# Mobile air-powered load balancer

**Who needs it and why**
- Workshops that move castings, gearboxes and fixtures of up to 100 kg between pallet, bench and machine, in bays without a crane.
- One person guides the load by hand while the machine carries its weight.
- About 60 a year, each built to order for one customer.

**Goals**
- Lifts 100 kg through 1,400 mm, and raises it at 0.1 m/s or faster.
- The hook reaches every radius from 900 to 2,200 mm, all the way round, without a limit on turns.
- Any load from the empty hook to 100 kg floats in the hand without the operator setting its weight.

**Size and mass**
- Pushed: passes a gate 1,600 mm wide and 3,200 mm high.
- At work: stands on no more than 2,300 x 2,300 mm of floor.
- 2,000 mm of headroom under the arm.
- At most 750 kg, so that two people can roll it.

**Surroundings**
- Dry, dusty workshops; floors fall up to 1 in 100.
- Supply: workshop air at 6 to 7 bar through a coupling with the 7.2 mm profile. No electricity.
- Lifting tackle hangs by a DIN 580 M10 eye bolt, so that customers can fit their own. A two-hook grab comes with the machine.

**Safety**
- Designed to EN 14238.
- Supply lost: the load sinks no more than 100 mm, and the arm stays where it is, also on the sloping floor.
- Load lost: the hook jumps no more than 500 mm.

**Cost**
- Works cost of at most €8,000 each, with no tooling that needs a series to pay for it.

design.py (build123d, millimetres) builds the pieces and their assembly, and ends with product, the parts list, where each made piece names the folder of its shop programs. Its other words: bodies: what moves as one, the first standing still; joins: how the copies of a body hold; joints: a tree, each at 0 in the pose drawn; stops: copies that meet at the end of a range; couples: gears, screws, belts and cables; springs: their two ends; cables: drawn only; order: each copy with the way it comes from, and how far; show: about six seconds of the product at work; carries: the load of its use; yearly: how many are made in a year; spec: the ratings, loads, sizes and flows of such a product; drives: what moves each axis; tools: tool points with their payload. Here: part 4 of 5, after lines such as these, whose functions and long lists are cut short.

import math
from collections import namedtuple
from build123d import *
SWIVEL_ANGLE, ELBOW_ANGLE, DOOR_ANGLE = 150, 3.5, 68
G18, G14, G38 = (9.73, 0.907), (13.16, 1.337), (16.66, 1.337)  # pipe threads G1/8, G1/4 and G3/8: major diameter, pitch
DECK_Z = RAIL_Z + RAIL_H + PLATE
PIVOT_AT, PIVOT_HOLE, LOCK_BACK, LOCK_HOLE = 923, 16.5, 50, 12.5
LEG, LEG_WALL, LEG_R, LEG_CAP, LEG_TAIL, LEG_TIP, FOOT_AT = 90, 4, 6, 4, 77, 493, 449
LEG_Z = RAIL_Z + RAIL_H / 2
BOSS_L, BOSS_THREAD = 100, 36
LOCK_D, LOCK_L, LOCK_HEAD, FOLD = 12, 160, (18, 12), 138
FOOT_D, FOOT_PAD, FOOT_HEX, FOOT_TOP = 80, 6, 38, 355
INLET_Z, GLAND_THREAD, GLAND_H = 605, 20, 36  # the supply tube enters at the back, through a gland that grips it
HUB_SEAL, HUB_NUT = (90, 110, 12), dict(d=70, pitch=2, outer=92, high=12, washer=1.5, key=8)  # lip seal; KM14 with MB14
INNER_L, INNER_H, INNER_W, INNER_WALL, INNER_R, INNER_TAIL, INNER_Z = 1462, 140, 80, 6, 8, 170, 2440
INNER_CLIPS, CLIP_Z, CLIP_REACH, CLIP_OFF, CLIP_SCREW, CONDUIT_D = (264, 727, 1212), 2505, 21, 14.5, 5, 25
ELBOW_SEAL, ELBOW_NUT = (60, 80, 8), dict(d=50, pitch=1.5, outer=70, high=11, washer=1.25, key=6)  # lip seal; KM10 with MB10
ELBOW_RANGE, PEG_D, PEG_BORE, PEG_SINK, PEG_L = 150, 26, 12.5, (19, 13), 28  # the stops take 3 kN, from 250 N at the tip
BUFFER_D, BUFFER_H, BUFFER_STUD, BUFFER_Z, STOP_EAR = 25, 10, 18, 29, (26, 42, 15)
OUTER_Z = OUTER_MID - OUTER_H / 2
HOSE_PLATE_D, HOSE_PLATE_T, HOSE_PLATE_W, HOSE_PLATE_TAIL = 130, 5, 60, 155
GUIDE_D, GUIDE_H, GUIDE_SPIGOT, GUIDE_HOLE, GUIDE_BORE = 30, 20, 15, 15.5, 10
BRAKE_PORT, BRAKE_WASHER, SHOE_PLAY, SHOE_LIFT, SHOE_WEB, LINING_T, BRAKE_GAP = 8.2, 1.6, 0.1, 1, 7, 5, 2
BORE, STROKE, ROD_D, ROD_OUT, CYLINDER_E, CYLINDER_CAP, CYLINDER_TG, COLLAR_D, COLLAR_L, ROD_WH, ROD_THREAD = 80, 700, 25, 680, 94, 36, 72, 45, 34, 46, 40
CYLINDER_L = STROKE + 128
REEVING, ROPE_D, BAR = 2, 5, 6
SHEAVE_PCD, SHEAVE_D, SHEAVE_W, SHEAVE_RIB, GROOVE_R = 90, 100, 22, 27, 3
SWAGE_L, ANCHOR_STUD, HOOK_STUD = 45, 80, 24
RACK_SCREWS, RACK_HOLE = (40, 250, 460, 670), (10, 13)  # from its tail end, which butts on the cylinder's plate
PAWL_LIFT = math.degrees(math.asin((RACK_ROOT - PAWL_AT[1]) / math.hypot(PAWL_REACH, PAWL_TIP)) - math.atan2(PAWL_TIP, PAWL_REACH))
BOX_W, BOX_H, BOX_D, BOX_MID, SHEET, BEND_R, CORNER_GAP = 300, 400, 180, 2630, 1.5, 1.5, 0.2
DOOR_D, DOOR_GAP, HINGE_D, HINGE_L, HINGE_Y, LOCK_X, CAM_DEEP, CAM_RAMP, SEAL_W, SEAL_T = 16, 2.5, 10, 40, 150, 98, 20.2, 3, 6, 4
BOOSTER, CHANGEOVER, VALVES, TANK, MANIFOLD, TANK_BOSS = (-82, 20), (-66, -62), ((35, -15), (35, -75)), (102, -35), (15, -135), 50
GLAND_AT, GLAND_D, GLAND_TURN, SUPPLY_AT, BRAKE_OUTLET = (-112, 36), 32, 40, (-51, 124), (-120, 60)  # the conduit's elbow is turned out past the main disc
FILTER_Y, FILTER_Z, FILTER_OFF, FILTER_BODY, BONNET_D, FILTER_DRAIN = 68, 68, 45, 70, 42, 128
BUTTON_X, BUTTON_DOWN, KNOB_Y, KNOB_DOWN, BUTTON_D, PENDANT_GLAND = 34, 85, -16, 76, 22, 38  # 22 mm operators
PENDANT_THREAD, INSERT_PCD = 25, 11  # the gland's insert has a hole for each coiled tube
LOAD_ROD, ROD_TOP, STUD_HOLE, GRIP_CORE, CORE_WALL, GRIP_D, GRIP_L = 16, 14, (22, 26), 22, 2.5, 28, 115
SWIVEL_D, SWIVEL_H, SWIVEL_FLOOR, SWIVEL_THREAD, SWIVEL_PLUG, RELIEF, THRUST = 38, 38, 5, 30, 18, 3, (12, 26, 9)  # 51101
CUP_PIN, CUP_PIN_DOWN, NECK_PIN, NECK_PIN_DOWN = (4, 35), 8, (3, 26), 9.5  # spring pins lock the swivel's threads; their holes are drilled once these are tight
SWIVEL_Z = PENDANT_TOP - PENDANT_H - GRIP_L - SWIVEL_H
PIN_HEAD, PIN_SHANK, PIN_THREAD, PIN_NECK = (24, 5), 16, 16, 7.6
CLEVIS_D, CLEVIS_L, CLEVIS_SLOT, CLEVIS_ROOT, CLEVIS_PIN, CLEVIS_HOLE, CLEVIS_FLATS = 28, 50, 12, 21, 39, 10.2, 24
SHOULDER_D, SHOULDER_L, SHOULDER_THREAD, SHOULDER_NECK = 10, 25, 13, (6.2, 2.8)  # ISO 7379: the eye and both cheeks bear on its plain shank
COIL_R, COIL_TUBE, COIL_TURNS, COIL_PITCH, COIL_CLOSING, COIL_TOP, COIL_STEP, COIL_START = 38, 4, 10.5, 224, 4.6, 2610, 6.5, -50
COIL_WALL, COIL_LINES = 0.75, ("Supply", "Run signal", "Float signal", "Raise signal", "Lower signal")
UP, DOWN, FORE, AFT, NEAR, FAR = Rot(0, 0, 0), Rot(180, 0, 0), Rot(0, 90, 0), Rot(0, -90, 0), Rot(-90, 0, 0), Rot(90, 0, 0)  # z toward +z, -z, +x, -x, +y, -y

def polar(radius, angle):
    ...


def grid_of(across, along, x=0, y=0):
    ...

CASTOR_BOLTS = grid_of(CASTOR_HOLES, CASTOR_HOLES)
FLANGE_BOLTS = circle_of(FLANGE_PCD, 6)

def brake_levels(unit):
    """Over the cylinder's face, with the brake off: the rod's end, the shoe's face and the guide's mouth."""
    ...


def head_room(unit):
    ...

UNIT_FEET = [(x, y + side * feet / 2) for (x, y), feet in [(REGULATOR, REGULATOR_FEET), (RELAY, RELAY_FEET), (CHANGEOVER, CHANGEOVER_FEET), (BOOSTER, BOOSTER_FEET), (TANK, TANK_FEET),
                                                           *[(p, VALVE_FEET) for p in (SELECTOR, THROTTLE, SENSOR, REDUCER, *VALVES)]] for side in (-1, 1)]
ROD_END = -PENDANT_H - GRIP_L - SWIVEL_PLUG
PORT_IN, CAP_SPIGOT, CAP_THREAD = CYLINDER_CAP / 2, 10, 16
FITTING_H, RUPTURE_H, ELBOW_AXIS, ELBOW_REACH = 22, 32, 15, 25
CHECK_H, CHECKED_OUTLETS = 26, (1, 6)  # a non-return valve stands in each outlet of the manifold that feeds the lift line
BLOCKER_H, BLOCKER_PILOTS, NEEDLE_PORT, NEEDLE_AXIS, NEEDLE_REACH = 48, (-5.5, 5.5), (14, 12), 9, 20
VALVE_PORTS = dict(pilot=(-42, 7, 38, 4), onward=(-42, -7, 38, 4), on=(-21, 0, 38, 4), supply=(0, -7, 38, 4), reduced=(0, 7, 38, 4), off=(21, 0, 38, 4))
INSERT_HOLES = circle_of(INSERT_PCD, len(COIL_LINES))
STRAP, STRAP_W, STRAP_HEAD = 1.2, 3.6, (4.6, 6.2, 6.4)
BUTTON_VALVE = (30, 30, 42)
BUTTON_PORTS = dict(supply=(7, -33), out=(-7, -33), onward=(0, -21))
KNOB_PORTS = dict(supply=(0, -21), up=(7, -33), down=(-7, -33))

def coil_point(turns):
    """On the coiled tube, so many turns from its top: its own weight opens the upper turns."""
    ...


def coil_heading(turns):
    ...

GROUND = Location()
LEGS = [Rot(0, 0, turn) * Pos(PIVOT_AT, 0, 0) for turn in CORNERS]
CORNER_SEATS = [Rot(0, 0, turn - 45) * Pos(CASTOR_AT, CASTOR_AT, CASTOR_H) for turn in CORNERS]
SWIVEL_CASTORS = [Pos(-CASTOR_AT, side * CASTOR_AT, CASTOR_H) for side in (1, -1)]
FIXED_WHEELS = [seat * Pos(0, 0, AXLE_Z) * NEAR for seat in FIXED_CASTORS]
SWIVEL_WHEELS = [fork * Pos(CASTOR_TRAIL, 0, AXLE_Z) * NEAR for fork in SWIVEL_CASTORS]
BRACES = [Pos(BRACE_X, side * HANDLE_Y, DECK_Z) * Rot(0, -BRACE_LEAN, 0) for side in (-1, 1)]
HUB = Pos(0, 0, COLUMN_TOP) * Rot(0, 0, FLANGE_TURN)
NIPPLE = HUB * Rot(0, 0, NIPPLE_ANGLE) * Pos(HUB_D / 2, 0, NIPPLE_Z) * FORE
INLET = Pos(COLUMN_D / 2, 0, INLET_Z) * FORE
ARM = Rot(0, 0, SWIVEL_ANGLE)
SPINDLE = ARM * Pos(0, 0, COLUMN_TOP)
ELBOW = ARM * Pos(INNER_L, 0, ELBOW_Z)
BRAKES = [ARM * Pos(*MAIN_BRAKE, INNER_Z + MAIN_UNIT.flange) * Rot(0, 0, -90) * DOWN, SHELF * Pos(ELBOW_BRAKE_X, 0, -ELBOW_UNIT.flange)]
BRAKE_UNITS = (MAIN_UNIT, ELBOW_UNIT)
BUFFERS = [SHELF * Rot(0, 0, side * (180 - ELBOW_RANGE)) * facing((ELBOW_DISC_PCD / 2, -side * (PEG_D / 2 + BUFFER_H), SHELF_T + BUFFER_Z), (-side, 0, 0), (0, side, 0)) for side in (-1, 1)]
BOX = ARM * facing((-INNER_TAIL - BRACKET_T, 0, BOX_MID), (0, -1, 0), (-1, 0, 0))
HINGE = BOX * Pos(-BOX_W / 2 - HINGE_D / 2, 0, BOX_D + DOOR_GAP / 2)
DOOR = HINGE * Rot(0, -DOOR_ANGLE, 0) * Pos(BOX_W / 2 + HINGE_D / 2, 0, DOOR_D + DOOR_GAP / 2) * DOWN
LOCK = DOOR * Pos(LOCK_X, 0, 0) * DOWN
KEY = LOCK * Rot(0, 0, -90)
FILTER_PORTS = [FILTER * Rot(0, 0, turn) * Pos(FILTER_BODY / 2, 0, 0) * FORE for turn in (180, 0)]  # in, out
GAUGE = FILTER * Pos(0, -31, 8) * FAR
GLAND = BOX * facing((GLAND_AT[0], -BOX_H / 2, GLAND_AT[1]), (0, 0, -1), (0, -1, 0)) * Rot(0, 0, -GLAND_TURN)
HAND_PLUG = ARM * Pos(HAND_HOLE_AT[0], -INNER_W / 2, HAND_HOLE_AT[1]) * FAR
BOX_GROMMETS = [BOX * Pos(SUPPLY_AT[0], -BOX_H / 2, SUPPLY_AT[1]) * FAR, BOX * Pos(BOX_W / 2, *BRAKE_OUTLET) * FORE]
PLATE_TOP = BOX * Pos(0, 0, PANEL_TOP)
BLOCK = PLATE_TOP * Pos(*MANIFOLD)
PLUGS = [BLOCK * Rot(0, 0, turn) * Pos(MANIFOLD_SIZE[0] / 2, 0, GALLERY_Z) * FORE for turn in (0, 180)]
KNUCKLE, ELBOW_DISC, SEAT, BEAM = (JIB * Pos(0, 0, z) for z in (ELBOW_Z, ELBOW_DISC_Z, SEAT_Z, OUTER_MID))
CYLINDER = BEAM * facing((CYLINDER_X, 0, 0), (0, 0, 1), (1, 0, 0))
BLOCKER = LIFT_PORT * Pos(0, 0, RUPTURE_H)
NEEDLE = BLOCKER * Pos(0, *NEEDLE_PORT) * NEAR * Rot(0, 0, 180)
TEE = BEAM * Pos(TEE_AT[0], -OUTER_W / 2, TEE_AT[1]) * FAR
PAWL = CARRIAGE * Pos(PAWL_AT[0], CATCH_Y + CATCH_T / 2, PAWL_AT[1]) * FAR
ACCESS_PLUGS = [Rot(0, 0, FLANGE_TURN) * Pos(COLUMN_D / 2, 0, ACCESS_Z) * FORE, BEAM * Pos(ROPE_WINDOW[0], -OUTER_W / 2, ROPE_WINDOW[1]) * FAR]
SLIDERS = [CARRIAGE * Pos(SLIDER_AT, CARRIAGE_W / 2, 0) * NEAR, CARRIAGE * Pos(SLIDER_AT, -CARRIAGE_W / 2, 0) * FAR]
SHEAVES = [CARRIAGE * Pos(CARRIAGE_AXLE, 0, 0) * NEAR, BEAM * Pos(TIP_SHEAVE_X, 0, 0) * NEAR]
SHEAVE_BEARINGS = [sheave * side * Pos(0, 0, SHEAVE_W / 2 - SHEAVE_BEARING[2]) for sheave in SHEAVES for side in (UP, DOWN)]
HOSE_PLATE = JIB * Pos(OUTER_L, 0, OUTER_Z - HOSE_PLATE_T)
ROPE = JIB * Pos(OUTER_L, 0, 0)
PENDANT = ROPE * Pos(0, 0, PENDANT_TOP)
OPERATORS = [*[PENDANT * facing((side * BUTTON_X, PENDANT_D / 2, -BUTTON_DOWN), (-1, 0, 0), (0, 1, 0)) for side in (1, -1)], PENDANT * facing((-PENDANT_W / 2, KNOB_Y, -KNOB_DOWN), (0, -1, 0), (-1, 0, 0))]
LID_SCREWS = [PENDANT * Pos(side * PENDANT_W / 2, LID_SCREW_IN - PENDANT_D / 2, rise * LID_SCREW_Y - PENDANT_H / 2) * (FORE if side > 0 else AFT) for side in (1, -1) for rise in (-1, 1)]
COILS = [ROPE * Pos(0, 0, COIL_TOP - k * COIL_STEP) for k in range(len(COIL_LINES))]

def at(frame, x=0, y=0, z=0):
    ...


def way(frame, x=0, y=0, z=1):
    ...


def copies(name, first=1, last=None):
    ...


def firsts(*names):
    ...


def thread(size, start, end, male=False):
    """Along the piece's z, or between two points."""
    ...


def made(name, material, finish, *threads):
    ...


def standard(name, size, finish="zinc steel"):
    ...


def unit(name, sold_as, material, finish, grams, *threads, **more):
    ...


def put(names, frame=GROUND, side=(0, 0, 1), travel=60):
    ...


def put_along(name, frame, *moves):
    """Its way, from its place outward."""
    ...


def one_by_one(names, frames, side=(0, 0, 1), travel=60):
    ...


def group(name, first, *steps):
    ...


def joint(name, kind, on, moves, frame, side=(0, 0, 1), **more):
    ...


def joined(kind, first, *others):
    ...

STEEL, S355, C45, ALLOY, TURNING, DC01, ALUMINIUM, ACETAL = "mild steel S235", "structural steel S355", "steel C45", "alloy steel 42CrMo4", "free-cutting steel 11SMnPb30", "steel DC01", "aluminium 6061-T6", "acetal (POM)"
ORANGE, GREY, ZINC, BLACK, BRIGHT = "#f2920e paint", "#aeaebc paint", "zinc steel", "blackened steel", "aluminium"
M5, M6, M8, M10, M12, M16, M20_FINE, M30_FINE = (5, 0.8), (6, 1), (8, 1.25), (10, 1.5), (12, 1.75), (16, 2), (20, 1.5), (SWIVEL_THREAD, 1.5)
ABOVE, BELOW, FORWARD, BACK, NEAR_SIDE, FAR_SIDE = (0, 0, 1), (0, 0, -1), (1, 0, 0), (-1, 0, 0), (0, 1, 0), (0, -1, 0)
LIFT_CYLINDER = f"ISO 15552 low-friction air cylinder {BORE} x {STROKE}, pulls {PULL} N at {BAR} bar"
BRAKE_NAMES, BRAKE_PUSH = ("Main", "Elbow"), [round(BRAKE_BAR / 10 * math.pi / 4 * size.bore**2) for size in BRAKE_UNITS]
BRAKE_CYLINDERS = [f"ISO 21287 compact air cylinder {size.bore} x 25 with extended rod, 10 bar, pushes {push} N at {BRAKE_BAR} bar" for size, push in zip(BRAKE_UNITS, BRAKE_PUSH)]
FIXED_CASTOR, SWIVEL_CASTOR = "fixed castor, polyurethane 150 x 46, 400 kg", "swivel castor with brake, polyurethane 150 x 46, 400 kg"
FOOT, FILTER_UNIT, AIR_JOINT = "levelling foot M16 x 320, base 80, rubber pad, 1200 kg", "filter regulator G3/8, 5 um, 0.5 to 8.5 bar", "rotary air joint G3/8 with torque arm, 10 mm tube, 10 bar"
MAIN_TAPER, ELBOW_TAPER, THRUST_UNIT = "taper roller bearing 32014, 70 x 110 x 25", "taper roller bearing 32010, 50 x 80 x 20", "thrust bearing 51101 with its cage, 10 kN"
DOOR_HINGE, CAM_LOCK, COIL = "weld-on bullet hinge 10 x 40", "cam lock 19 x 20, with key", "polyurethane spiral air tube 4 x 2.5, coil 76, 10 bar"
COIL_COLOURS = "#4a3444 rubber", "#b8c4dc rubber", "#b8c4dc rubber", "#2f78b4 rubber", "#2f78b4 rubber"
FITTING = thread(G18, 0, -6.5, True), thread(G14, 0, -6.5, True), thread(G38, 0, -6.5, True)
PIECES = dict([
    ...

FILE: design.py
    made("Hose plate", STEEL, ZINC), made("Rope guide", ACETAL, "white plastic"), made("End cover", DC01, ORANGE), made("Rope keeper", ALUMINIUM, BRIGHT),
    *[made(name, DC01, GREY) for name in ("Box body", "Box rim", "Box door")], made("Valve plate", ALUMINIUM, BRIGHT), made("Manifold", ALUMINIUM, BRIGHT), made("Filter hanger", DC01, "black paint"),
    made("Pendant case", DC01, ORANGE), made("Pendant lid", DC01, ORANGE), made("Pendant strut", STEEL, ZINC),
    made("Load rod", C45, ZINC, thread(M16, ROD_END, ROD_END + SWIVEL_PLUG, True)), made("Grip tube", STEEL, ZINC), made("Swivel plug", C45, ZINC, thread(M16, 0, SWIVEL_PLUG), thread(M30_FINE, 0, SWIVEL_PLUG, True)),
    made("Swivel housing", C45, ZINC, thread(M30_FINE, SWIVEL_H, SWIVEL_H - SWIVEL_PLUG + RELIEF)),
    made("Swivel pin", ALLOY, BLACK, thread(M10, -PIN_SHANK - RELIEF, -PIN_SHANK - PIN_THREAD, True)), made("Clevis", C45, ZINC, thread(M10, 0, -CLEVIS_ROOT)),
    *[made(name, S355, ZINC) for name in ("Grab stem", "Grab yoke", "Grab hook", "Grab tie")],
    *[standard(name, size, BLACK) for name, size in {
        "Pivot bolt": "ISO4762 M16x170", "Column bolt": "ISO4017 M16x40", "Hub bolt": "ISO4017 M12x35", "Main disc screw": "ISO4762 M8x20", "Spindle screw": "ISO4762 M12x35", "Elbow screw": "ISO4017 M10x30",
        "Elbow disc screw": "ISO7380 M8x20", "Peg screw": "ISO4762 M12x40", "Anchor screw": "ISO7380 M8x25", "Clip screw": "ISO7380 M5x6", "Cylinder screw": "ISO4762 M10x20",
        "Main shoe screw": "ISO4762 M12x25", "Elbow shoe screw": "ISO4762 M10x20", "Rack screw": "ISO7380 M6x12", "Tee screw": "ISO7380 M4x20", "Torque pin": "ISO2338 6x40", "Pawl pin": "ISO2338 10x50"}.items()],
    *[standard(name, size) for name, size in {
        "Castor bolt": "ISO4017 M10x16", "Cam screw": "ISO7380 M4x8", "Cam washer": "ISO7089 M4", "Foot nut": "ISO4032 M16", "Pivot washer": "ISO7089 M16", "Pivot nut": "ISO7040 M16", "Column washer": "ISO7089 M16",
        "Main brake screw": "ISO4762 M8x130", "Main brake washer": "ISO7089 M8", "Elbow brake screw": "ISO4762 M6x90", "Elbow brake washer": "ISO7089 M6",
        "Tail screw": "ISO4762 M8x30", "Rod nut": "ISO4035 M20x1.5", "Slider screw": "ISO10642 M5x16", "Anchor nut": "ISO4032 M8", "Keeper bolt": "ISO4762 M6x90", "Keeper nut": "ISO7040 M6",
        "Box screw": "ISO4762 M8x16", "Unit screw": "ISO4762 M5x8", "Manifold screw": "ISO4762 M5x30", "Hanger screw": "ISO7380 M6x12", "Hanger nut": "ISO4032 M6", "Lid screw": "TAPPING 2.9x9.5",
        "Pendant nut": "ISO4035 M16", "Terminal nut": "ISO4035 M8", "Clevis washer": "ISO7089 M8", "Clevis nut": "ISO7040 M8", "Sheave bearing outer": "BEARING 6002", "Sheave bearing inner": "BEARING 6002"}.items()],
    unit("Fixed castor fork", FIXED_CASTOR, ZINC, ZINC, 950), unit("Fixed castor centre", FIXED_CASTOR, "cast iron", BRIGHT, 1100), unit("Fixed castor tyre", FIXED_CASTOR, "polyurethane", "#38141e plastic", 450),
    unit("Swivel castor plate", SWIVEL_CASTOR, ZINC, ZINC, 650), unit("Swivel castor fork", SWIVEL_CASTOR, ZINC, ZINC, 1100),
    unit("Swivel castor centre", SWIVEL_CASTOR, "cast iron", "dark grey paint", 1100), unit("Swivel castor tyre", SWIVEL_CASTOR, "polyurethane", "#38141e plastic", 450),
    unit("Levelling foot", FOOT, ZINC, "chrome", 900, thread(M16, FOOT_HEX, FOOT_TOP, True)), unit("Foot pad", FOOT, "rubber", "#8a3830 rubber", 35),
    unit("Grommet", "push-in rubber grommet for a 16 mm hole", "rubber", "black rubber", 2), unit("Pivot shim", "shim ring DIN 988 17 x 24 x 1.5", "steel", "bright steel", 2.6),
    unit("Hand hole plug", "push-in rubber plug for a 32 mm hole, pierced", "rubber", "black rubber", 10), unit("Cable tie", "cable tie 3.6 x 140, nylon, 180 N", "pa66", "#7aa0d0 plastic", 0.7, flexible=True),
    unit("Access plug", "push-in rubber plug for a 50 mm hole", "rubber", "black rubber", 16), unit("Conduit tie", "cable tie 3.6 x 140, nylon, 180 N", "pa66", "black plastic", 0.7, flexible=True),
    unit("Inlet gland", "cable gland M20x1.5, grips 7 to 13 mm", "PA6", "black plastic", 14, thread(M20_FINE, 0, -9, True)), unit("Tube union", "push-in union, 4 mm tube, straight, 10 bar", "pbt", "black plastic", 4),
    unit("Grease nipple", "grease nipple M6, DIN 71412 A", ZINC, ZINC, 3, thread(M6, 0, -5.5, True)),
    unit("Main bearing cup", MAIN_TAPER, "bearing steel 100Cr6", "ground steel", 290), unit("Main bearing cone", MAIN_TAPER, "bearing steel 100Cr6", "ground steel", 560),
    unit("Elbow bearing cup", ELBOW_TAPER, "bearing steel 100Cr6", "ground steel", 125), unit("Elbow bearing cone", ELBOW_TAPER, "bearing steel 100Cr6", "ground steel", 245),
    unit("Main seal", "rotary shaft seal 90 x 110 x 12, type A, nbr", "rubber", "black rubber", 75), unit("Elbow seal", "rotary shaft seal 60 x 80 x 8, type A, nbr", "rubber", "black rubber", 40),
    unit("Main tab washer", "tab washer MB14, DIN 5406", "steel", "bright steel", 30), unit("Elbow tab washer", "tab washer MB10, DIN 5406", "steel", "bright steel", 16),
    unit("Main locknut", "bearing locknut KM14, M70 x 2, DIN 981", "steel", "bright steel", 240, thread((HUB_NUT["d"], HUB_NUT["pitch"]), 0, HUB_NUT["high"])),
    unit("Elbow locknut", "bearing locknut KM10, M50 x 1.5, DIN 981", "steel", "bright steel", 140, thread((ELBOW_NUT["d"], ELBOW_NUT["pitch"]), 0, ELBOW_NUT["high"])),
    unit("Air swivel body", AIR_JOINT, "brass", "nickel", 110, FITTING[2]), unit("Air swivel stem", AIR_JOINT, "brass", "nickel", 35),
    unit("Spindle fitting", "push-in fitting G3/8, 10 mm tube, straight, 10 bar", "brass", "nickel", 32, FITTING[2]),
    unit("Lock pin", f"drop pin {LOCK_D} x {LOCK_L} with a round head", "steel", BLACK, 165),
    unit("Stop buffer", "rubber stop buffer 25 x 10, one stud M6 x 18", "rubber", "black rubber", 16, thread(M6, 0, -BUFFER_STUD, True)),
    *[unit(name, f"slotted spring pin ISO 8752 {d} x {length}, heavy duty", "spring steel", "oiled spring steel", grams, flexible=True) for name, (d, length), grams in (("Cup spring pin", CUP_PIN, 2), ("Clevis spring pin", NECK_PIN, 0.9))],
    *[unit(f"{name} brake cylinder", sold_as, "aluminium", BRIGHT, grams, *[thread(G18, (size.side / 2, 0, z), (size.side / 2 - 7.5, 0, z)) for z in (-BRAKE_PORT, BRAKE_PORT - size.long)])
      for name, sold_as, size, grams in zip(BRAKE_NAMES, BRAKE_CYLINDERS, BRAKE_UNITS, (1200, 807))],
    *[unit(f"{name} brake rod", sold_as, "stainless steel", "stainless steel", grams, thread(stud_size, brake_levels(size)[0], brake_levels(size)[0] - size.deep))
      for name, sold_as, size, stud_size, grams in zip(BRAKE_NAMES, BRAKE_CYLINDERS, BRAKE_UNITS, (M12, M10), (283, 160))],
    *[unit(f"{name} brake bush", f"dry wrapped bush ISO 3547, PTFE-lined, {size.shoe} x {size.bush[0]} x {size.bush[1]}", "steel", "bright steel", grams) for name, size, grams in zip(BRAKE_NAMES, BRAKE_UNITS, (140, 70))],
    *[unit(f"{name} brake lining", f"moulded brake lining ring {size.shoe - 1} x {head_room(size):g} x {LINING_T}, friction 0.4", "brake friction lining", "#4a3a30 plastic", grams) for name, size, grams in zip(BRAKE_NAMES, BRAKE_UNITS, (12, 7))],
    unit("Brake fitting", "push-in elbow G1/8, 4 mm tube, 10 bar", "pbt", "#e8506a plastic", 10, FITTING[0]),
    unit("Lift cylinder", LIFT_CYLINDER, "aluminium", "anodised aluminium", 5800, *[thread(M10, (x, y, 0), (x, y, -CAP_THREAD)) for x, y in grid_of(CYLINDER_TG, CYLINDER_TG)],
         thread(G38, (0, CYLINDER_E / 2, -PORT_IN), (0, CYLINDER_E / 2 - 12, -PORT_IN)), thread(G38, (CYLINDER_E / 2, 0, PORT_IN - CYLINDER_L), (CYLINDER_E / 2 - 12, 0, PORT_IN - CYLINDER_L))),
    unit("Lift rod", LIFT_CYLINDER, "chromed steel C45", "chrome", 3500, thread(M20_FINE, ROD_WH, ROD_WH + ROD_THREAD, True)),
    unit("Silencer", "sintered exhaust silencer G3/8", "bronze", "nickel", 25, FITTING[2]),
    unit("Blocking valve", "pilot-operated blocking valve G3/8 with manual bleed screw and M5 gauge port, 10 mm tube, twin pilot fitting, 10 bar", "brass", "nickel", 110, FITTING[2],
         thread(M5, (0, *NEEDLE_PORT), (0, NEEDLE_PORT[0] - 6, NEEDLE_PORT[1]))),
    unit("Rupture valve", "hose rupture valve G3/8 for air, shuts at 450 l/min, resets itself, 10 bar", "brass", "nickel", 85, FITTING[2], thread(G38, RUPTURE_H, RUPTURE_H - 10)),
    unit("Matching needle", "banjo needle valve M5, throttles both ways, 4 mm tube, 10 bar", "brass", "nickel", 10, thread(M5, 0, -4, True)),
    unit("Lift tee", "push-in reducing tee with fixing hole, 10 x 4 x 10 mm tube, 10 bar", "pbt", "black plastic", 20), unit("Blanking plug", "push-in blanking plug, 4 mm", "pbt", "black plastic", 0.6),
    unit("Clevis bolt", f"shoulder screw ISO 7379, {SHOULDER_D} x {SHOULDER_L}, M8, 12.9", "alloy steel 42CrMo4", BLACK, 30, thread(M8, -SHOULDER_L - SHOULDER_NECK[1], -SHOULDER_L - SHOULDER_THREAD, True)),
    unit("Circlip", "shaft circlip DIN 471 15 x 1", "spring steel", BLACK, 1, flexible=True),
    unit("Anchor terminal", "swage stud M8 x 80 for 5 mm wire rope", "stainless steel", "stainless steel", 45, thread(M8, 0, -ANCHOR_STUD, True)),
    unit("Hook terminal", "swage stud M8 x 24 for 5 mm wire rope, with sleeve", "stainless steel", "#8c2434 plastic", 25, thread(M8, 0, -HOOK_STUD, True)),
    unit("Conduit clip", f"nylon P-clip {CONDUIT_D} mm, M{CLIP_SCREW}", "PA6", "black plastic", 4),
    unit("Hinge pin half", DOOR_HINGE, STEEL, GREY, 14), unit("Hinge socket half", DOOR_HINGE, STEEL, GREY, 9),
    unit("Lock barrel", CAM_LOCK, "zinc die-cast", "chrome", 21, thread((19, 1), 0, -20, True)), unit("Lock plug", CAM_LOCK, "zinc die-cast", "nickel", 24, thread((4, 0.7), -CAM_DEEP - 2, 6 - CAM_DEEP)),
    unit("Key ring", "split key ring 22 x 1.5", "spring steel", "nickel", 1), unit("Spare key", "second key of the cam lock", "brass", "nickel", 9),
    unit("Lock cam", "ramped cam 45 x 2 for a cam lock, square 7", ZINC, ZINC, 17), unit("Door seal", f"self-adhesive soft foam gasket {SEAL_W} x {SEAL_T}, EPDM", "foam", "black foam", 5), unit("Lock nut", "hex lock nut M19x1", ZINC, ZINC, 3, thread((19, 1), 0, 3)),
    unit("Precision regulator", "precision relieving air regulator, 0.1 to 8 bar, push-in ports", "aluminium", "#d8d8d0 paint", 320),
    unit("Bias relay", "positive-bias air relay 1:1, bias 0 to 2 bar, 400 l/min, push-in ports", "aluminium", "#d8d8d0 paint", 330), unit("Brake regulator", "miniature relieving air regulator, 0.5 to 7 bar, twin push-in outlet", "aluminium", BRIGHT, 100),
    unit("Selector valve", "air-piloted 3/3 poppet valve, sprung to a leak-tight closed centre, silenced exhaust, 400 l/min, push-in ports", "aluminium", BRIGHT, 140),
    unit("Changeover valve", "air-piloted 3/2 universal poppet valve with spring return, 900 l/min, push-in ports", "aluminium", BRIGHT, 220),
    unit("Brake valve", "air-piloted 5/2 spool valve for two supply pressures, spring return, silenced exhaust, push-in ports", "aluminium", BRIGHT, 150),
    unit("Booster", "1:1 relieving volume booster, 600 l/min, push-in ports", "aluminium", "#3a5a8c paint", 480), unit("Pilot tank", "air reservoir 0.1 l, 16 bar, with drain cock, push-in ports", "stainless steel", "stainless steel", 250, thread(G18, TANK_BOSS, TANK_BOSS - 8)),
    unit("Throttle valve", "needle valve with lock nut, throttles both ways, 0 to 200 l/min, push-in ports", "aluminium", BRIGHT, 100),
    unit("Sensing valve", "3/2 pressure sequence valve, vents its outlet under 5.5 bar, push-in ports", "aluminium", BRIGHT, 110), unit("Port plug", "screw plug G1/8", "brass", "nickel", 6, FITTING[0]),
    unit("Inlet fitting", "push-in fitting G1/4, 10 mm tube, straight, 10 bar", "brass", "nickel", 24, FITTING[1]),
    unit("Booster fitting", "push-in fitting G1/4, 8 mm tube, straight, 10 bar", "brass", "nickel", 20, FITTING[1]), unit("Signal fitting", "push-in fitting G1/8, 4 mm tube, straight, 10 bar", "brass", "nickel", 9, FITTING[0]),
    unit("Raise fitting", "push-in fitting G1/8, 6 mm tube, straight, 10 bar", "brass", "nickel", 11, FITTING[0]),
    *[unit(f"{feed} check valve", f"soft-seated non-return valve {size}, free from the male to the female thread, opens at 0.05 bar, {flow} l/min, 10 bar", "brass", "nickel", grams, male, thread(port, CHECK_H, CHECK_H - 10))
      for feed, size, flow, grams, male, port in (("Booster", "G1/4", 900, 32, FITTING[1], G14), ("Raise", "G1/8", 350, 22, FITTING[0], G18))],
    unit("Filter regulator", FILTER_UNIT, "aluminium", BRIGHT, 620, thread((BONNET_D, 1.5), 32, 46, True), thread(M8, 46, 22), thread(G18, (0, -31, 8), (0, -23, 8)), *[thread(G38, (side * FILTER_BODY / 2, 0, 0), (side * (FILTER_BODY / 2 - 10), 0, 0)) for side in (-1, 1)]),
    unit("Filter knob", FILTER_UNIT, "acetal", "black plastic", 45, thread(M8, 46, 26, True)), unit("Filter nut", "panel nut M42x1.5", "acetal", "black plastic", 8, thread((BONNET_D, 1.5), 0, 9)),
    unit("Gauge", "back-entry pressure gauge 50, 0 to 10 bar, G1/8", "steel", "#d4d8e0 paint", 80, thread(G18, 0, -7, True)), unit("Filter fitting", "push-in elbow G3/8, 10 mm tube, 10 bar", "pbt", "black plastic", 30, FITTING[2]),
    unit("Conduit elbow", "swept conduit elbow M32x1.5 for 25 mm conduit", "PA6", "black plastic", 45, thread((GLAND_D, 1.5), 0, -12, True)), unit("Conduit nut", "hex lock nut M32x1.5", "PA6", "black plastic", 5, thread((GLAND_D, 1.5), 0, 7)),
    *[unit(f"{line} coil", COIL, "TPU", colour, 29, tube=COIL_TUBE) for line, colour in zip(COIL_LINES, COIL_COLOURS)],
    unit("Air plug", "quick coupling plug, 7.2 mm profile, push-in for a 10 mm tube", "brass", "nickel", 30),
    unit("Pendant gland", "cable gland M25x1.5 with a sealing insert 5 x 4 mm", "PA6", "black plastic", 24, thread((PENDANT_THREAD, 1.5), 0, -9, True)),
    unit("Gland nut", "hex lock nut M25x1.5", "PA6", "black plastic", 3, thread((PENDANT_THREAD, 1.5), 0, 6)),
    *[unit(name, f"22 mm valve operator, {kind}", "PA6", finish, 30, thread((BUTTON_D, 1), 0, -11, True)) for name, kind, finish in (
        ("Stop button", "latching mushroom", "#d0281e plastic"), ("Float button", "spring-return push button", "chrome"), ("Lift knob", "three-position knob, sprung to the middle", "#6a5450 plastic"))],
    *[unit(name, f"{kind} for a 22 mm operator, push-in ports", "aluminium", BRIGHT, 70, thread((BUTTON_D, 1), 0, -11)) for name, kind in (
        ("Button valve", "3/2 panel valve, normally open, with a twin outlet,"), ("Float valve", "3/2 panel valve, normally shut, with a twin inlet,"), ("Knob valve", "5/3 panel valve, vented in the middle,"))],
    unit("Grip", f"rubber handle grip {GRIP_CORE} x {GRIP_D} x {GRIP_L}, open ends", "rubber", "black rubber", 35),
    unit("Thrust bearing lower", THRUST_UNIT, "bearing steel 100Cr6", "ground steel", 14), unit("Thrust bearing upper", THRUST_UNIT, "bearing steel 100Cr6", "ground steel", 8),
    unit("Eye bolt", "eye bolt DIN580 M10, 230 kg, steel C15E, zinc-plated", "forged steel C15E", ZINC, 93, thread(M10, 0, -17, True)),
])

FOUR, TWO = range(1, 5), (1, 2)
COIL_NAMES = [f"{line} coil-1" for line in COIL_LINES]
BODIES = {
    "base": ["Deck plate-1"],
    **{f"outrigger {k}": [f"Outrigger tube-{k}", f"Pivot sleeve-{k}", f"Foot boss-{k}", *copies("Outrigger cap", 2 * k - 1, 2 * k)] for k in FOUR},
    **{f"foot {k}": [f"Levelling foot-{k}", f"Foot pad-{k}", f"Foot nut-{k}"] for k in FOUR},
    **{f"lock pin {k}": [f"Lock pin-{k}"] for k in FOUR},
    **{f"fixed wheel {k}": [f"Fixed castor centre-{k}", f"Fixed castor tyre-{k}"] for k in TWO},
    **{f"castor fork {k}": [f"Swivel castor fork-{k}"] for k in TWO},
    **{f"castor wheel {k}": [f"Swivel castor centre-{k}", f"Swivel castor tyre-{k}"] for k in TWO},

    "inner arm": [
        *firsts("Inner tube", "Arm pad", "Box bracket", "Elbow housing", "Brake shelf", "Shelf stay", "Main spindle", "Main tab washer", "Main locknut", "Air swivel body", "Spindle fitting", "Elbow seal", "Elbow cap",
                "Box body", "Box rim", "Door seal", "Valve plate", "Selector valve", "Booster", "Pilot tank", "Throttle valve", "Sensing valve", "Manifold", "Inlet fitting", "Booster fitting",
                "Precision regulator", "Bias relay", "Changeover valve", "Brake regulator", "Blanking plug", "Raise fitting", "Booster check valve", "Raise check valve",
                "Hand hole plug", "Filter hanger", "Filter regulator", "Filter knob", "Filter nut", "Conduit elbow", "Conduit nut", "Tube union"),
        *[f"{name} brake {part}-1" for name in BRAKE_NAMES for part in ("cylinder", "guide", "bush", "spring")],
        *[copy for name, count in {"Main bearing cone": 2, "Spindle screw": 6, "Stop ear": 2, "Stop buffer": 2, "Main brake screw": 4, "Main brake washer": 4, "Elbow brake screw": 4, "Elbow brake washer": 4,
                                   "Brake fitting": 4, "Elbow bearing cup": 2, "Conduit clip": 3, "Clip screw": 3, "Hinge pin half": 2,
                                   "Box screw": 4, "Brake valve": 2, "Unit screw": len(UNIT_FEET), "Manifold screw": 2, "Port plug": 2, "Signal fitting": 4, "Hanger screw": 2, "Hanger nut": 2,
                                   "Filter fitting": 2, "Gauge": 2, "Conduit tie": 2, "Grommet": 4}.items() for copy in copies(name, 1, count)]],
    "column brake shoe": firsts("Main brake rod", "Main brake shoe", "Main brake lining", "Main shoe screw"),
    "elbow brake shoe": firsts("Elbow brake rod", "Elbow brake shoe", "Elbow brake lining", "Elbow shoe screw"),
    "door": [*firsts("Box door", "Lock barrel", "Lock nut"), *copies("Hinge socket half", 1, 2)],
    "door key": firsts("Lock plug", "Lock cam", "Cam washer", "Cam screw", "Key ring", "Spare key"),
    "outer arm": [
        *firsts("Outer tube", "Arm seat", "Tail flange", "Cylinder plate", "Lift cylinder", "Silencer", "Rupture valve", "Blocking valve", "Elbow spindle", "Elbow tab washer", "Elbow locknut", "Elbow disc", "Stop peg", "Peg screw", "Tip axle",
                "Rope anchor", "Anchor terminal", "Hose plate", "Rope guide", "End cover", "Rope keeper", "Keeper bolt", "Keeper nut", "Catch rack", "Matching needle", "Lift tee", "Tee screw"), "Access plug-2", *COIL_NAMES,
        *[copy for name, count in {"Elbow bearing cone": 2, "Elbow screw": 6, "Elbow disc screw": 3, "Tail screw": 4, "Cylinder screw": 4, "Tip spacer": 2, "Circlip": 3, "Cable tie": 2, "Anchor nut": 3, "Anchor screw": 4, "Rack screw": len(RACK_SCREWS)}.items() for copy in copies(name, 1, count)],
        *copies("Sheave bearing inner", 3, 4), *copies("Conduit clip", 4, 6), *copies("Clip screw", 4, 6)],
    "carriage": [*firsts("Lift rod", "Rod nut", "Carriage", "Carriage axle", "Pawl pin"), *copies("Slider", 1, 2), *copies("Slider screw", 1, 4), *copies("Carriage spacer", 1, 2), *copies("Sheave bearing inner", 1, 2)],
    "pawl": ["Catch pawl-1"],
    "moving sheave": ["Sheave-1", *copies("Sheave bearing outer", 1, 2)],
    "tip sheave": ["Sheave-2", *copies("Sheave bearing outer", 3, 4)],
    "pendant": [*firsts("Load rod", "Pendant case", "Pendant lid", "Pendant strut", "Pendant nut", "Hook terminal", "Terminal nut", "Pendant gland", "Gland nut", "Stop button", "Float button", "Lift knob", "Grip", "Grip tube", "Swivel plug",
                        "Swivel housing", "Cup spring pin", "Thrust bearing lower", "Button valve", "Float valve", "Knob valve"), *copies("Lid screw", 1, 4)],
    "grab": [*firsts("Swivel pin", "Thrust bearing upper", "Clevis", "Clevis spring pin", "Clevis bolt", "Clevis washer", "Clevis nut", "Eye bolt", "Grab stem", "Grab yoke", "Grab tie"), *copies("Grab hook", 1, 2)],
}

JOINS = [  # MAG fillet welds on the structure, TIG on the box and the grab; threads without a locknut or a pin are set with threadlocker, which is not listed
    *joined("weld", "Deck plate-1", *copies("Frame rail", 1, 4), *copies("Long beam", 1, 2), *copies("Short beam", 1, 2), *copies("Handle brace", 1, 2), *copies("Handle post", 1, 2)),
    *[pair for k in FOUR for pair in (*joined("weld", f"Corner plate-{k}", f"Frame rail-{k}", f"Frame rail-{(k + 2) % 4 + 1}"), [f"Frame rail-{k}", f"Frame rail-{k % 4 + 1}", "weld"],
                                      *joined("weld", f"Outrigger tube-{k}", *BODIES[f"outrigger {k}"][1:]))],
    *[pair for k in TWO for pair in (*joined("weld", f"Handle brace-{k}", f"Handle post-{k}", f"Handle cap-{k}", "Handle bar-1"), *joined("weld", f"Long beam-{k}", "Frame rail-2", "Frame rail-4", *copies("Short beam", 1, 2)))],
    *joined("weld", "Column pipe-1", "Foot plate-1", "Column flange-1", *copies("Column gusset", 1, 4), *copies("Flange rib", 1, 6)),
    *joined("weld", "Foot plate-1", *copies("Column gusset", 1, 4)), *joined("weld", "Column flange-1", *copies("Flange rib", 1, 6)),
    *joined("weld", "Inner tube-1", *firsts("Arm pad", "Box bracket", "Elbow housing")), *joined("weld", "Elbow housing-1", "Brake shelf-1", "Shelf stay-1"), *joined("weld", "Brake shelf-1", "Shelf stay-1", *copies("Stop ear", 1, 2)),
    *joined("weld", "Outer tube-1", "Arm seat-1", "Tail flange-1"), *joined("weld", "Hub-1", "Hub flange-1", "Hub collar-1"),
    *joined("weld", "Box rim-1", "Box body-1", *copies("Hinge pin half", 1, 2)), *joined("weld", "Box door-1", *copies("Hinge socket half", 1, 2)),
    *joined("weld", "Grab yoke-1", "Grab stem-1", *copies("Grab hook", 1, 2)), *joined("weld", "Grab tie-1", *copies("Grab hook", 1, 2)),
    *joined("press", "Hub-1", *copies("Main bearing cup", 1, 2), "Main seal-1", "Hub cap-1"), ["Torque pin-1", "Hub cap-1", "press"],
    *joined("press", "Elbow housing-1", *copies("Elbow bearing cup", 1, 2), "Elbow seal-1", "Elbow cap-1"), *[[f"{name} brake bush-1", f"{name} brake guide-1", "press"] for name in BRAKE_NAMES],
    *[[f"Sheave bearing outer-{k}", f"Sheave-{(k + 1) // 2}", "press"] for k in FOUR], ["Grip-1", "Grip tube-1", "press"],
    ["Access plug-1", "Column pipe-1", "press"], ["Access plug-2", "Outer tube-1", "press"], *joined("press", "Inner tube-1", *copies("Grommet", 1, 2), "Hand hole plug-1"), *joined("press", "Box body-1", *copies("Grommet", 3, 4)),
    ["Cup spring pin-1", "Swivel housing-1", "press"], ["Clevis spring pin-1", "Clevis-1", "press"], ["Pawl pin-1", "Carriage-1", "press"], ["Blanking plug-1", "Brake valve-1", "press"],
    *[[f"{name} brake lining-1", f"{name} brake shoe-1", "glue"] for name in BRAKE_NAMES], ["Door seal-1", "Box rim-1", "glue"], ["Air plug-1", "Deck plate-1", "rests"],
    *joined("snap", "Tip axle-1", *copies("Circlip", 1, 2)), ["Circlip-3", "Rope guide-1", "snap"], *joined("tie", "Hose plate-1", *copies("Cable tie", 1, 2)), ["Eye bolt-1", "Clevis bolt-1", "linked"],
    *joined("linked", "Key ring-1", "Lock plug-1", "Spare key-1"),
]

RAISED = {"piston": -400}  # the grab clears the deck
DOOR_WIDE = 200
FOOT_CLEAR, FOOT_RANGE = (rise / M16[1] * 360 for rise in (40, LEG_Z - BOSS_L / 2 - FOOT_HEX))
JOINTS = [
    joint("column swivel", "hinge", "base", "inner arm", SPINDLE, holds_by="hand"),  # in work; stopped or without air, its sprung brake holds it
    joint("elbow", "hinge", "inner arm", "outer arm", KNUCKLE, range=[-ELBOW_RANGE - ELBOW_ANGLE, ELBOW_RANGE - ELBOW_ANGLE], holds_by="hand", after=RAISED),  # likewise
    joint("piston", "slide", "outer arm", "carriage", CYLINDER, range=[-ROD_OUT, STROKE - ROD_OUT]),
    joint("lift", "cord", "outer arm", "pendant", HOSE_PLATE * Pos(0, 0, -GUIDE_H), BELOW, range=[-REEVING * ROD_OUT, REEVING * (STROKE - ROD_OUT)]),
    joint("hook swivel", "hinge", "pendant", "grab", ROPE * Pos(0, 0, SWIVEL_Z + SWIVEL_FLOOR), holds_by="hand"),
    joint("moving sheave", "hinge", "carriage", "moving sheave", SHEAVES[0]),
    joint("catch", "hinge", "carriage", "pawl", PAWL, BELOW, range=[0, PAWL_LIFT]),
    joint("tip sheave", "hinge", "outer arm", "tip sheave", SHEAVES[1]),
    joint("column brake", "slide", "inner arm", "column brake shoe", BRAKES[0], range=[0, BRAKE_GAP]),  # up to the disc; the rest of the stroke follows the lining's wear
    joint("elbow brake", "slide", "inner arm", "elbow brake shoe", BRAKES[1], range=[0, BRAKE_GAP]),
    joint("door", "hinge", "inner arm", "door", HINGE, FAR_SIDE, range=[-DOOR_ANGLE, DOOR_WIDE - DOOR_ANGLE], holds_by="hand"),
    joint("door lock", "hinge", "door", "door key", LOCK, range=[0, 90], holds_by=["Lock barrel-1", "Lock plug-1"]),
    *[joint(f"lock pin {k}", "slide", "base", f"lock pin {k}", leg * Pos(-LOCK_BACK, 0, DECK_Z), range=[0, LOCK_L + 5], loose=True) for k, leg in zip(FOUR, LEGS)],
    # Swung out or folded, an outrigger is held by its lock pin; the pivot's nut is only run up snug
    *[joint(f"outrigger {k}", "hinge", "base", f"outrigger {k}", leg * Pos(0, 0, LEG_Z), range=[-FOLD, FOLD], holds_by="hand", after={f"foot {k}": FOOT_CLEAR}) for k, leg in zip(FOUR, LEGS)],
    # A foot is set with its jam nut slack, and can go 35 mm lower on a sunken floor; here the nut rides on the screw
    *[joint(f"foot {k}", "screw", f"outrigger {k}", f"foot {k}", leg * Pos(FOOT_AT, 0, LEG_Z), range=[0, FOOT_RANGE], pitch=M16[1]) for k, leg in zip(FOUR, LEGS)],
    *[joint(f"fixed wheel {k}", "hinge", "base", f"fixed wheel {k}", wheel) for k, wheel in zip(TWO, FIXED_WHEELS)],
    *[joint(f"castor swivel {k}", "hinge", "base", f"castor fork {k}", fork) for k, fork in zip(TWO, SWIVEL_CASTORS)],
    *[joint(f"castor wheel {k}", "hinge", f"castor fork {k}", f"castor wheel {k}", wheel) for k, wheel in zip(TWO, SWIVEL_WHEELS)],
]


def swivel_steps(name, frame):
    """Cups, upper cone and seal go into a housing; the spindle then slides through that cone by its own weight."""
    return [put(f"{name} bearing cup-1", frame, travel=70), put(f"{name} bearing cup-2", frame, BELOW, 70), put(f"{name} bearing cone-1", frame, travel=70), put(f"{name} seal-1", frame, travel=30)]


def preload_steps(name, frame):
    return [put(f"{name} {part}", frame, BELOW, 70) for part in ("bearing cone-2", "tab washer-1", "locknut-1")]


def brake_steps(k, name):
    """The cylinder comes with its guide and shoe, and is screwed on from behind, so that it comes off again with the arm in place."""
    brake = BRAKES[k - 1]
    return [put(f"@{name.lower()} brake", brake, BELOW, 100), put(copies(f"{name} brake washer", 1, 4), brake, BELOW, 20), put(copies(f"{name} brake screw", 1, 4), brake, BELOW, 100)]


def brake_group(k, name):
    """The shoe is screwed on with the rod drawn out and the spring slack; air on the front port then pulls it in."""
    brake = BRAKES[k - 1]
    return group(f"{name.lower()} brake", firsts(f"{name} brake cylinder", f"{name} brake rod"), put(f"@{name.lower()} guide", brake, travel=80),
                 *[put(f"{name} {part}-1", brake, travel=80) for part in ("brake spring", "brake shoe", "shoe screw", "brake lining")],
                 put(copies("Brake fitting", 2 * k - 1, 2 * k), brake, FORWARD, 20))


def sheave_group(k):
    return group(f"sheave {k}", f"Sheave-{k}", *[put([f"Sheave bearing outer-{n}", f"Sheave bearing inner-{n}"], SHEAVE_BEARINGS[n - 1], travel=20) for n in (2 * k - 1, 2 * k)])


ORDER = [
    *[group(f"outrigger {k}", f"Outrigger tube-{k}", put([f"Pivot sleeve-{k}", f"Foot boss-{k}"], travel=120), put(f"Outrigger cap-{2 * k - 1}", leg, FORWARD, 20), put(f"Outrigger cap-{2 * k}", leg, BACK, 20),
            put([f"Levelling foot-{k}", f"Foot pad-{k}"], side=BELOW, travel=170), put(f"Foot nut-{k}", travel=70)) for k, leg in zip(FOUR, LEGS)],
    group("deck", "Deck plate-1",
          *[put(name, side=BELOW, travel=120) for name in (*copies("Long beam", 1, 2), *copies("Short beam", 1, 2), *copies("Frame rail", 1, 4))], put(copies("Corner plate", 1, 4), side=BELOW),
          put(copies("Handle post", 1, 2)), put(copies("Handle brace", 1, 2), side=(1, 0, 1), travel=120), put(copies("Handle cap", 1, 2), BRACES[0], travel=20), put("Handle bar-1", BRACES[0], BACK),
          *[put([f"Fixed castor {part}-{k}" for part in ("fork", "centre", "tyre")], side=BELOW) for k in TWO],
          *[put([f"Swivel castor {part}-{k}" for part in ("plate", "fork", "centre", "tyre")], side=BELOW) for k in TWO],
          *[put_along(f"Castor bolt-{4 * k + n + 1}", seat, (0, 0, -16.5), (x, y, 0)) for k, seat in enumerate(CORNER_SEATS) for n, (x, y) in enumerate(CASTOR_BOLTS)],
          *one_by_one(copies("Pivot shim", 1, 4), LEGS, FORWARD), *one_by_one([f"@outrigger {k}" for k in FOUR], LEGS, FORWARD, 150), put(copies("Pivot bolt", 1, 4), side=BELOW, travel=180), put(copies("Pivot washer", 1, 4)), put(copies("Pivot nut", 1, 4)),
          put(copies("Lock pin", 1, 4), travel=LOCK_L + 15)),
    {"put": ["@deck"]},
    group("column", "Column pipe-1", put("Column flange-1"), *one_by_one(copies("Flange rib", 1, 6), [HUB * Rot(0, 0, 30 + 60 * k) for k in range(6)], (1, 0, -1)),
          put("Foot plate-1", side=BELOW), *one_by_one(copies("Column gusset", 1, 4), LEGS, (1, 0, 1)), put("Inlet gland-1", INLET, travel=20)),
    put("@column"), put(copies("Column washer", 1, 8)), put(copies("Column bolt", 1, 8)),
    group("hub cap", "Hub cap-1", put("Torque pin-1", side=BELOW)),
    group("column swivel", "Hub-1", put("Hub flange-1", side=BELOW), put("Hub collar-1"), put("Main disc-1"), put(copies("Main disc screw", 1, 6)), put("Grease nipple-1", NIPPLE, travel=20), *swivel_steps("Main", HUB), put("Main spindle-1", travel=220),
          *preload_steps("Main", HUB), put("@hub cap", side=BELOW), put(["Air swivel body-1", "Air swivel stem-1"], side=BELOW, travel=80), put("Spindle fitting-1")),
    put("@column swivel", travel=90), *[put_along(name, HUB, (0, 0, -40), (x, y, 0)) for name, (x, y) in zip(copies("Hub bolt", 1, 6), FLANGE_BOLTS)],
    put("Access plug-1", ACCESS_PLUGS[0], travel=20), put("Air plug-1"),
    *[group(f"{name.lower()} guide", f"{name} brake guide-1", put(f"{name} brake bush-1", brake)) for name, brake in zip(BRAKE_NAMES, BRAKES)], brake_group(1, "Main"), brake_group(2, "Elbow"),
    group("inner arm", "Inner tube-1", put("Arm pad-1", side=BELOW), put("Box bracket-1", ARM, BACK), put("Elbow housing-1", ARM, FORWARD), put("Shelf stay-1", ARM, FORWARD), put("Brake shelf-1", ARM, FORWARD),
          *one_by_one(copies("Stop ear", 1, 2), [GROUND] * 2),
          *swivel_steps("Elbow", ELBOW), *brake_steps(1, "Main"), *brake_steps(2, "Elbow"), *one_by_one(copies("Stop buffer", 1, 2), BUFFERS, travel=22), put(copies("Grommet", 1, 2), travel=20), put("Hand hole plug-1", HAND_PLUG, travel=20),
          put(copies("Conduit clip", 1, 3), ARM, NEAR_SIDE), put(copies("Clip screw", 1, 3), ARM, NEAR_SIDE)),
    put("@inner arm", travel=80), put(copies("Spindle screw", 1, 6)),
    sheave_group(1), sheave_group(2),
    # The rope is laid round the moving sheave as a bight before that goes into the fork, so no stud has to pass it; both its ends are drawn ahead through the tube
    group("carriage", "Carriage-1", put("@sheave 1", BEAM, FORWARD, 90), put(copies("Carriage spacer", 1, 2), BEAM, FORWARD), put("Carriage axle-1", BEAM, NEAR_SIDE, 70),
          *[step for k, slider in zip(TWO, SLIDERS) for step in (put(f"Slider-{k}", slider, travel=20), put(copies("Slider screw", 2 * k - 1, 2 * k), slider, travel=30))], put("Catch pawl-1", travel=40), put("Pawl pin-1", BEAM, FAR_SIDE)),
    group("lift", ["Lift cylinder-1", "Lift rod-1"], put("Silencer-1"), put("Rupture valve-1", BLOCKER), put("Blocking valve-1", BLOCKER), put("Matching needle-1", NEEDLE, travel=10),
          put("Cylinder plate-1", BEAM, FORWARD, 800), put(copies("Cylinder screw", 1, 4), BEAM, FORWARD),
          put("Rod nut-1", BEAM, FORWARD), put("@carriage", BEAM, FORWARD)),
    group("anchor", "Anchor terminal-1", put("Anchor nut-1", BEAM, FORWARD, 90), put("Rope anchor-1", BEAM, FORWARD, 90), put("Anchor nut-2", BEAM, FORWARD), put("Anchor nut-3", BEAM, FORWARD)),
    group("outer arm", "Outer tube-1", put("Arm seat-1", side=BELOW), put("Tail flange-1", BEAM, BACK), put("Catch rack-1", BEAM, BACK, 740), put(copies("Rack screw", 1, len(RACK_SCREWS)), travel=20),
          put("@lift", BEAM, BACK, 900), put(copies("Tail screw", 1, 4), BEAM, FORWARD, 40),
          put("Lift tee-1", TEE), put("Tee screw-1", TEE), put("Access plug-2", BEAM, FAR_SIDE, 20),
          put("@anchor", BEAM, FORWARD, 250), put("Hose plate-1", side=BELOW), put(copies("Anchor screw", 1, 4), side=BELOW), put("Rope guide-1", side=BELOW), put_along("Circlip-3", BEAM, (0, 0, 6), (60, 0, 0)),
          put("@sheave 2", BEAM, FORWARD, 130), put(copies("Tip spacer", 1, 2), BEAM, FORWARD, 90), put("Tip axle-1", BEAM, NEAR_SIDE, 100), put("Circlip-1", BEAM, NEAR_SIDE, 20), put("Circlip-2", BEAM, FAR_SIDE, 20),
          put("Rope keeper-1", BEAM, FORWARD), put("End cover-1", BEAM, FORWARD), put("Keeper bolt-1", BEAM, NEAR_SIDE, 100), put("Keeper nut-1", BEAM, FAR_SIDE),
          put("Elbow spindle-1", side=BELOW), put(copies("Elbow screw", 1, 6), side=BELOW), put("Elbow disc-1", side=BELOW, travel=200), put([*copies("Elbow disc screw", 1, 3), "Stop peg-1"], side=BELOW), put("Peg screw-1", side=BELOW),
          put(copies("Conduit clip", 4, 6), BEAM, NEAR_SIDE), put(copies("Clip screw", 4, 6), BEAM, NEAR_SIDE)),
    put("@outer arm", travel=200), *preload_steps("Elbow", ELBOW), put("Elbow cap-1", side=BELOW),
    group("manifold", "Manifold-1", *one_by_one(copies("Port plug", 1, 2), PLUGS, travel=20), put(firsts("Booster check valve", "Raise check valve"), BLOCK),
          put([*firsts("Inlet fitting", "Booster fitting", "Raise fitting"), *copies("Signal fitting", 1, 4)], BLOCK)),
    group("valves", "Valve plate-1", put([*copies("Brake valve", 1, 2), *firsts("Precision regulator", "Bias relay", "Selector valve", "Throttle valve", "Changeover valve", "Booster", "Pilot tank", "Sensing valve", "Brake regulator")], BOX),
          put("Blanking plug-1", BOX), put("@manifold", BOX),
          put([*copies("Unit screw", 1, len(UNIT_FEET)), *copies("Manifold screw", 1, 2)], BOX), put("Gauge-2", BOX)),
    group("box", "Box body-1", put("Box rim-1", BOX), put(copies("Hinge pin half", 1, 2), BOX, BACK), put("Filter hanger-1", BOX, BACK), put(copies("Hanger screw", 1, 2), BOX, BACK), put(copies("Hanger nut", 1, 2), BOX, FORWARD, 20),
          put(["Filter regulator-1", "Filter knob-1"], side=BELOW, travel=120), put("Filter nut-1", travel=100), put("Gauge-1", GAUGE), *one_by_one(copies("Filter fitting", 1, 2), FILTER_PORTS, travel=20),
          put("Conduit elbow-1", GLAND), put("Conduit nut-1", travel=20), *one_by_one(copies("Grommet", 3, 4), BOX_GROMMETS, travel=20)),
    put("@box", BOX), put("@valves", BOX, travel=220), put(copies("Box screw", 1, 4), BOX, travel=200), put("Door seal-1", BOX, travel=30),
    group("door", "Box door-1", put(copies("Hinge socket half", 1, 2), DOOR, BACK), put(["Lock barrel-1", "Lock plug-1"], LOCK),
          *[put(name, LOCK, BELOW, 30) for name in firsts("Lock nut", "Lock cam", "Cam washer", "Cam screw")]),
    put("@door", travel=30), put("Spare key-1", KEY), {"put": ["Key ring-1"], "in_place": "threaded"},
    group("grab", "Grab yoke-1", put(copies("Grab hook", 1, 2), side=BELOW), put("Grab tie-1", ROPE, NEAR_SIDE), put("Grab stem-1"), put("Eye bolt-1")),
    group("hook swivel", "Swivel housing-1", put(["Thrust bearing lower-1", "Thrust bearing upper-1"]), put("Swivel pin-1", travel=70), put("Clevis-1", side=BELOW), put("Clevis spring pin-1", ROPE, NEAR_SIDE, 40)),
    group("load rod", "Load rod-1", put("Swivel plug-1", side=BELOW), put("Grip tube-1", travel=300), put("Grip-1", travel=300)),
    group("pendant", "Pendant case-1", put("Pendant gland-1"), put_along("Gland nut-1", PENDANT, (0, 0, -12), (0, -70, 0)),
          put(firsts("Button valve", "Float valve"), PENDANT, FAR_SIDE, 110), put("Knob valve-1", PENDANT, FAR_SIDE, 70),
          *one_by_one(firsts("Stop button", "Float button", "Lift knob"), OPERATORS), put("Pendant strut-1", PENDANT, FAR_SIDE, 70), put("@load rod", side=BELOW, travel=170), put("Pendant nut-1"),
          put("Terminal nut-1"), put("Hook terminal-1"), put("Pendant lid-1", PENDANT, FAR_SIDE), *one_by_one(copies("Lid screw", 1, 4), LID_SCREWS, travel=20),
          put("@hook swivel", side=BELOW), put("Cup spring pin-1", ROPE, NEAR_SIDE), put("@grab", side=BELOW), put("Clevis bolt-1", ROPE, NEAR_SIDE), put("Clevis washer-1", ROPE, FAR_SIDE), put("Clevis nut-1", ROPE, FAR_SIDE)),
    *[{"put": [name], "in_place": "wound"} for name in COIL_NAMES], *[{"put": [name], "in_place": "tied"} for name in (*copies("Cable tie", 1, 2), *copies("Conduit tie", 1, 2))], put("Tube union-1", ARM, NEAR_SIDE),
    put("@pendant", side=BELOW, travel=80),
]


# ---------------------------------------------------------------- Rope, tubes and conduit
# The machine runs on air alone
#   Supply, 7 bar, 10 mm: coupling plug, clear tube up the column, air swivel, spindle, red tube, filter regulator, red tube, manifold. Uncoupled, the plug vents it.
#     The booster and the precision regulator are each fed through a non-return valve, so the load's air can't run back into a vented supply while the run line empties.
#   Run line, 7 bar: manifold, sensing valve, supply coil, stop button, run coil, pilots of the blocking valve and of both brake valves. The stop button also feeds the float
#     button and the lift knob. Pressed, or with a cut coil or a supply under 5.5 bar, the line is vented: the brakes set, the air is shut in the lift cylinder, and both
#     controls are dead. The stop button also parks the machine. Its reset only frees the arms: air goes into or out of the lift line only while a control is held.
#   Lift line, 10 mm: changeover valve, conduit, tee, blocking valve, rupture valve, rod side of the lift cylinder; its cap side breathes through the silencer. At rest the
#     changeover joins the pilot tank to it, so the tank senses the load: 0.2 bar for the empty grab, 4.5 bar for 100 kg. While the blocking valve is shut, the matching
#     needle between its gauge port and the tee keeps line and tank at the cylinder's pressure (time constant 7 s), so it opens on to no step of pressure.
#   Raise and lower, 6 mm, only while the knob is held: manifold, non-return valve, precision regulator (5.4 bar, 115 kg), bias relay (the tank's pressure and 1 bar), selector, throttle,
#     lift line; or lift line, throttle, selector, exhaust. The throttle meters the air: up at 0.33 m/s empty and 0.14 m/s with 100 kg, down at about 0.2 m/s. Let go, or
#     with a signal tube cut, the selector shuts, and the load comes to rest on the trapped air.
#   Float, only while its button is held: the changeover shuts the tank at the sensed pressure and joins the lift line to the booster, which copies that pressure and makes
#     up leaks, so the load is moved by hand. Let go, the line is shut again. No pressure is kept from one load to the next.
#   Guards: the rupture valve shuts when the rated load sinks at 0.6 m/s, as after a burst tube; the catch stops the carriage within about 10 mm when a load is lost, and drops
#     out when the knob is turned to lower. Without air, a load is let down by the blocking valve's bleed screw, which empties line and tank too.
#   Brakes, 4 mm: a 5/2 valve for each, to both ports of its cylinder. Piloted, it lifts the shoe against the spring with 7 bar; else it adds the brake regulator's 3.5 bar.
# The conduit, 20 mm inside and half filled, is slit so that tubes can leave it. They are not drawn inside it
def stop(body, frame, point=(0, 0, 0), heading=None):
    return [body, at(frame, *point), heading and way(frame, *heading)]


def run(d, finish, *stops):
    """A rope or tube through its stops; where one has no heading, it runs on smoothly from its neighbours."""
    through = []
    for k, (body, point, heading) in enumerate(stops):
        if not heading:
            smooth = Vector()
            for n in {max(k - 1, 0), min(k + 1, len(stops) - 1)} - {k}:
                chord = ((Vector(stops[n][1]) - Vector(point)) * (n - k)).normalized()
                smooth += chord * 3 - Vector(stops[n][2] or chord)
            heading = [round(v, 4) for v in smooth.normalized()]
        through.append([body, point, heading])
    return {"d": d, "finish": finish, "through": through}


def along(body, frame, *points):
    return [stop(body, frame, point) for point in points]


def out_of(body, mouth, deep=10):
    """A tube leaves a port or a bush whose z points out of it."""
    return [stop(body, mouth, (0, 0, z), ABOVE) for z in (-deep, 1)]


def into(body, mouth, deep=10):
    return [stop(body, mouth, (0, 0, z), BELOW) for z in (1, -deep)]


def round_sheave(body, x, *turns):
    return [stop(body, BEAM * Pos(x, 0, 0) * Rot(0, turn, 0), (0, 0, SHEAVE_PCD / 2), FORWARD) for turn in turns]


def elbow_mouth(fitting):
    return fitting * Pos(ELBOW_REACH, 0, ELBOW_AXIS) * FORE


def panel_port(place, ports, name):
    return PLATE_TOP * Pos(*place) * Pos(*ports[name][:3])


def hop(d, finish, start, end, *over):
    """A tube in the box, from one port to another."""
    return run(d, finish, *out_of("inner arm", start), *along("inner arm", BOX, *over), *into("inner arm", end))


def to_conduit(d, finish, start, strand, *over):
    """A tube from a port in the box down into the conduit, where six thin ones lie round the lift tube."""
    x, z = polar(7.2, 60 * strand) if strand else (0, 0)
    return run(d, finish, *out_of("inner arm", start), *along("inner arm", BOX, *over),
               *[stop("inner arm", BOX, (GLAND_AT[0] + x, y - BOX_H / 2, GLAND_AT[1] + z), FAR_SIDE) for y in (35, -6)])


def out_of_box(valve, port, strand, *over):
    """A brake tube from its valve through the grommet in the box's far side."""
    return [*out_of("inner arm", panel_port(valve, VALVE_PORTS, port)), *along("inner arm", BOX, *over), *[stop("inner arm", BOX_GROMMETS[1], (*polar(2.6, 60 + 120 * strand), z), ABOVE) for z in (-10, 4)]]


def clipped(body, clip):
    return [stop(body, clip, (0, y, CLIP_OFF), NEAR_SIDE) for y in (-8, 8)]


def tied(tie, aside=0):
    return [stop("inner arm", tie, (0, aside, z), ABOVE) for z in (-STRAP_W, STRAP_W)]


def coil_end(body, k, turns):
    return stop(body, COILS[k], coil_point(turns), tuple(coil_heading(turns)))


def coil_head(k):
    """From the conduit's end once round the hose plate, and into the coil."""
    ring_z = OUTER_Z - HOSE_PLATE_T - COIL_TUBE / 2 - 1 - k * COIL_STEP
    turns = [(*polar(radius, -turn), ring_z - drop) for turn, radius, drop in ((30, 68, 0), (80, 62, 0), (130, 60, 0), (180, 60, 0), (230, 60, 0), (280, 56, 0), (330, 46, 1), (370, 41, 6))]
    return run(COIL_TUBE, COIL_COLOURS[k], stop("outer arm", CONDUIT_MOUTH, (0, (k - 2) * COIL_TUBE, 0), ABOVE), *along("outer arm", ROPE, *turns), coil_end("outer arm", k, 0))


def coil_tail(k, hole, port, above, *over):
    """From the coil through its own hole in the pendant's gland to a valve."""
    x, y = INSERT_HOLES[hole]
    return run(COIL_TUBE, COIL_COLOURS[k], coil_end("pendant", k, COIL_TURNS), stop("pendant", PENDANT, above),
               *[stop("pendant", PENDANT, (PENDANT_GLAND + x, y, z), BELOW) for z in (GLAND_H + 1, -10)], *along("pendant", PENDANT, *over), *into("pendant", port))


def button_port(k, name):
    x, z = (BUTTON_PORTS, BUTTON_PORTS, KNOB_PORTS)[k][name]
    return OPERATORS[k] * Pos(x, BUTTON_VALVE[1] / 2 + 2, z - SHEET) * NEAR


RED, BLUE, PALE = "#e8405c plastic", "#2f78b4 plastic", "clear"
CONDUIT_Y, CONDUIT_END, CONDUIT_WAY, BESIDE = INNER_W / 2 + CLIP_OFF, (1022, 40, 2657), (0.45, -0.45, -0.77), CONDUIT_D / 2 + 2
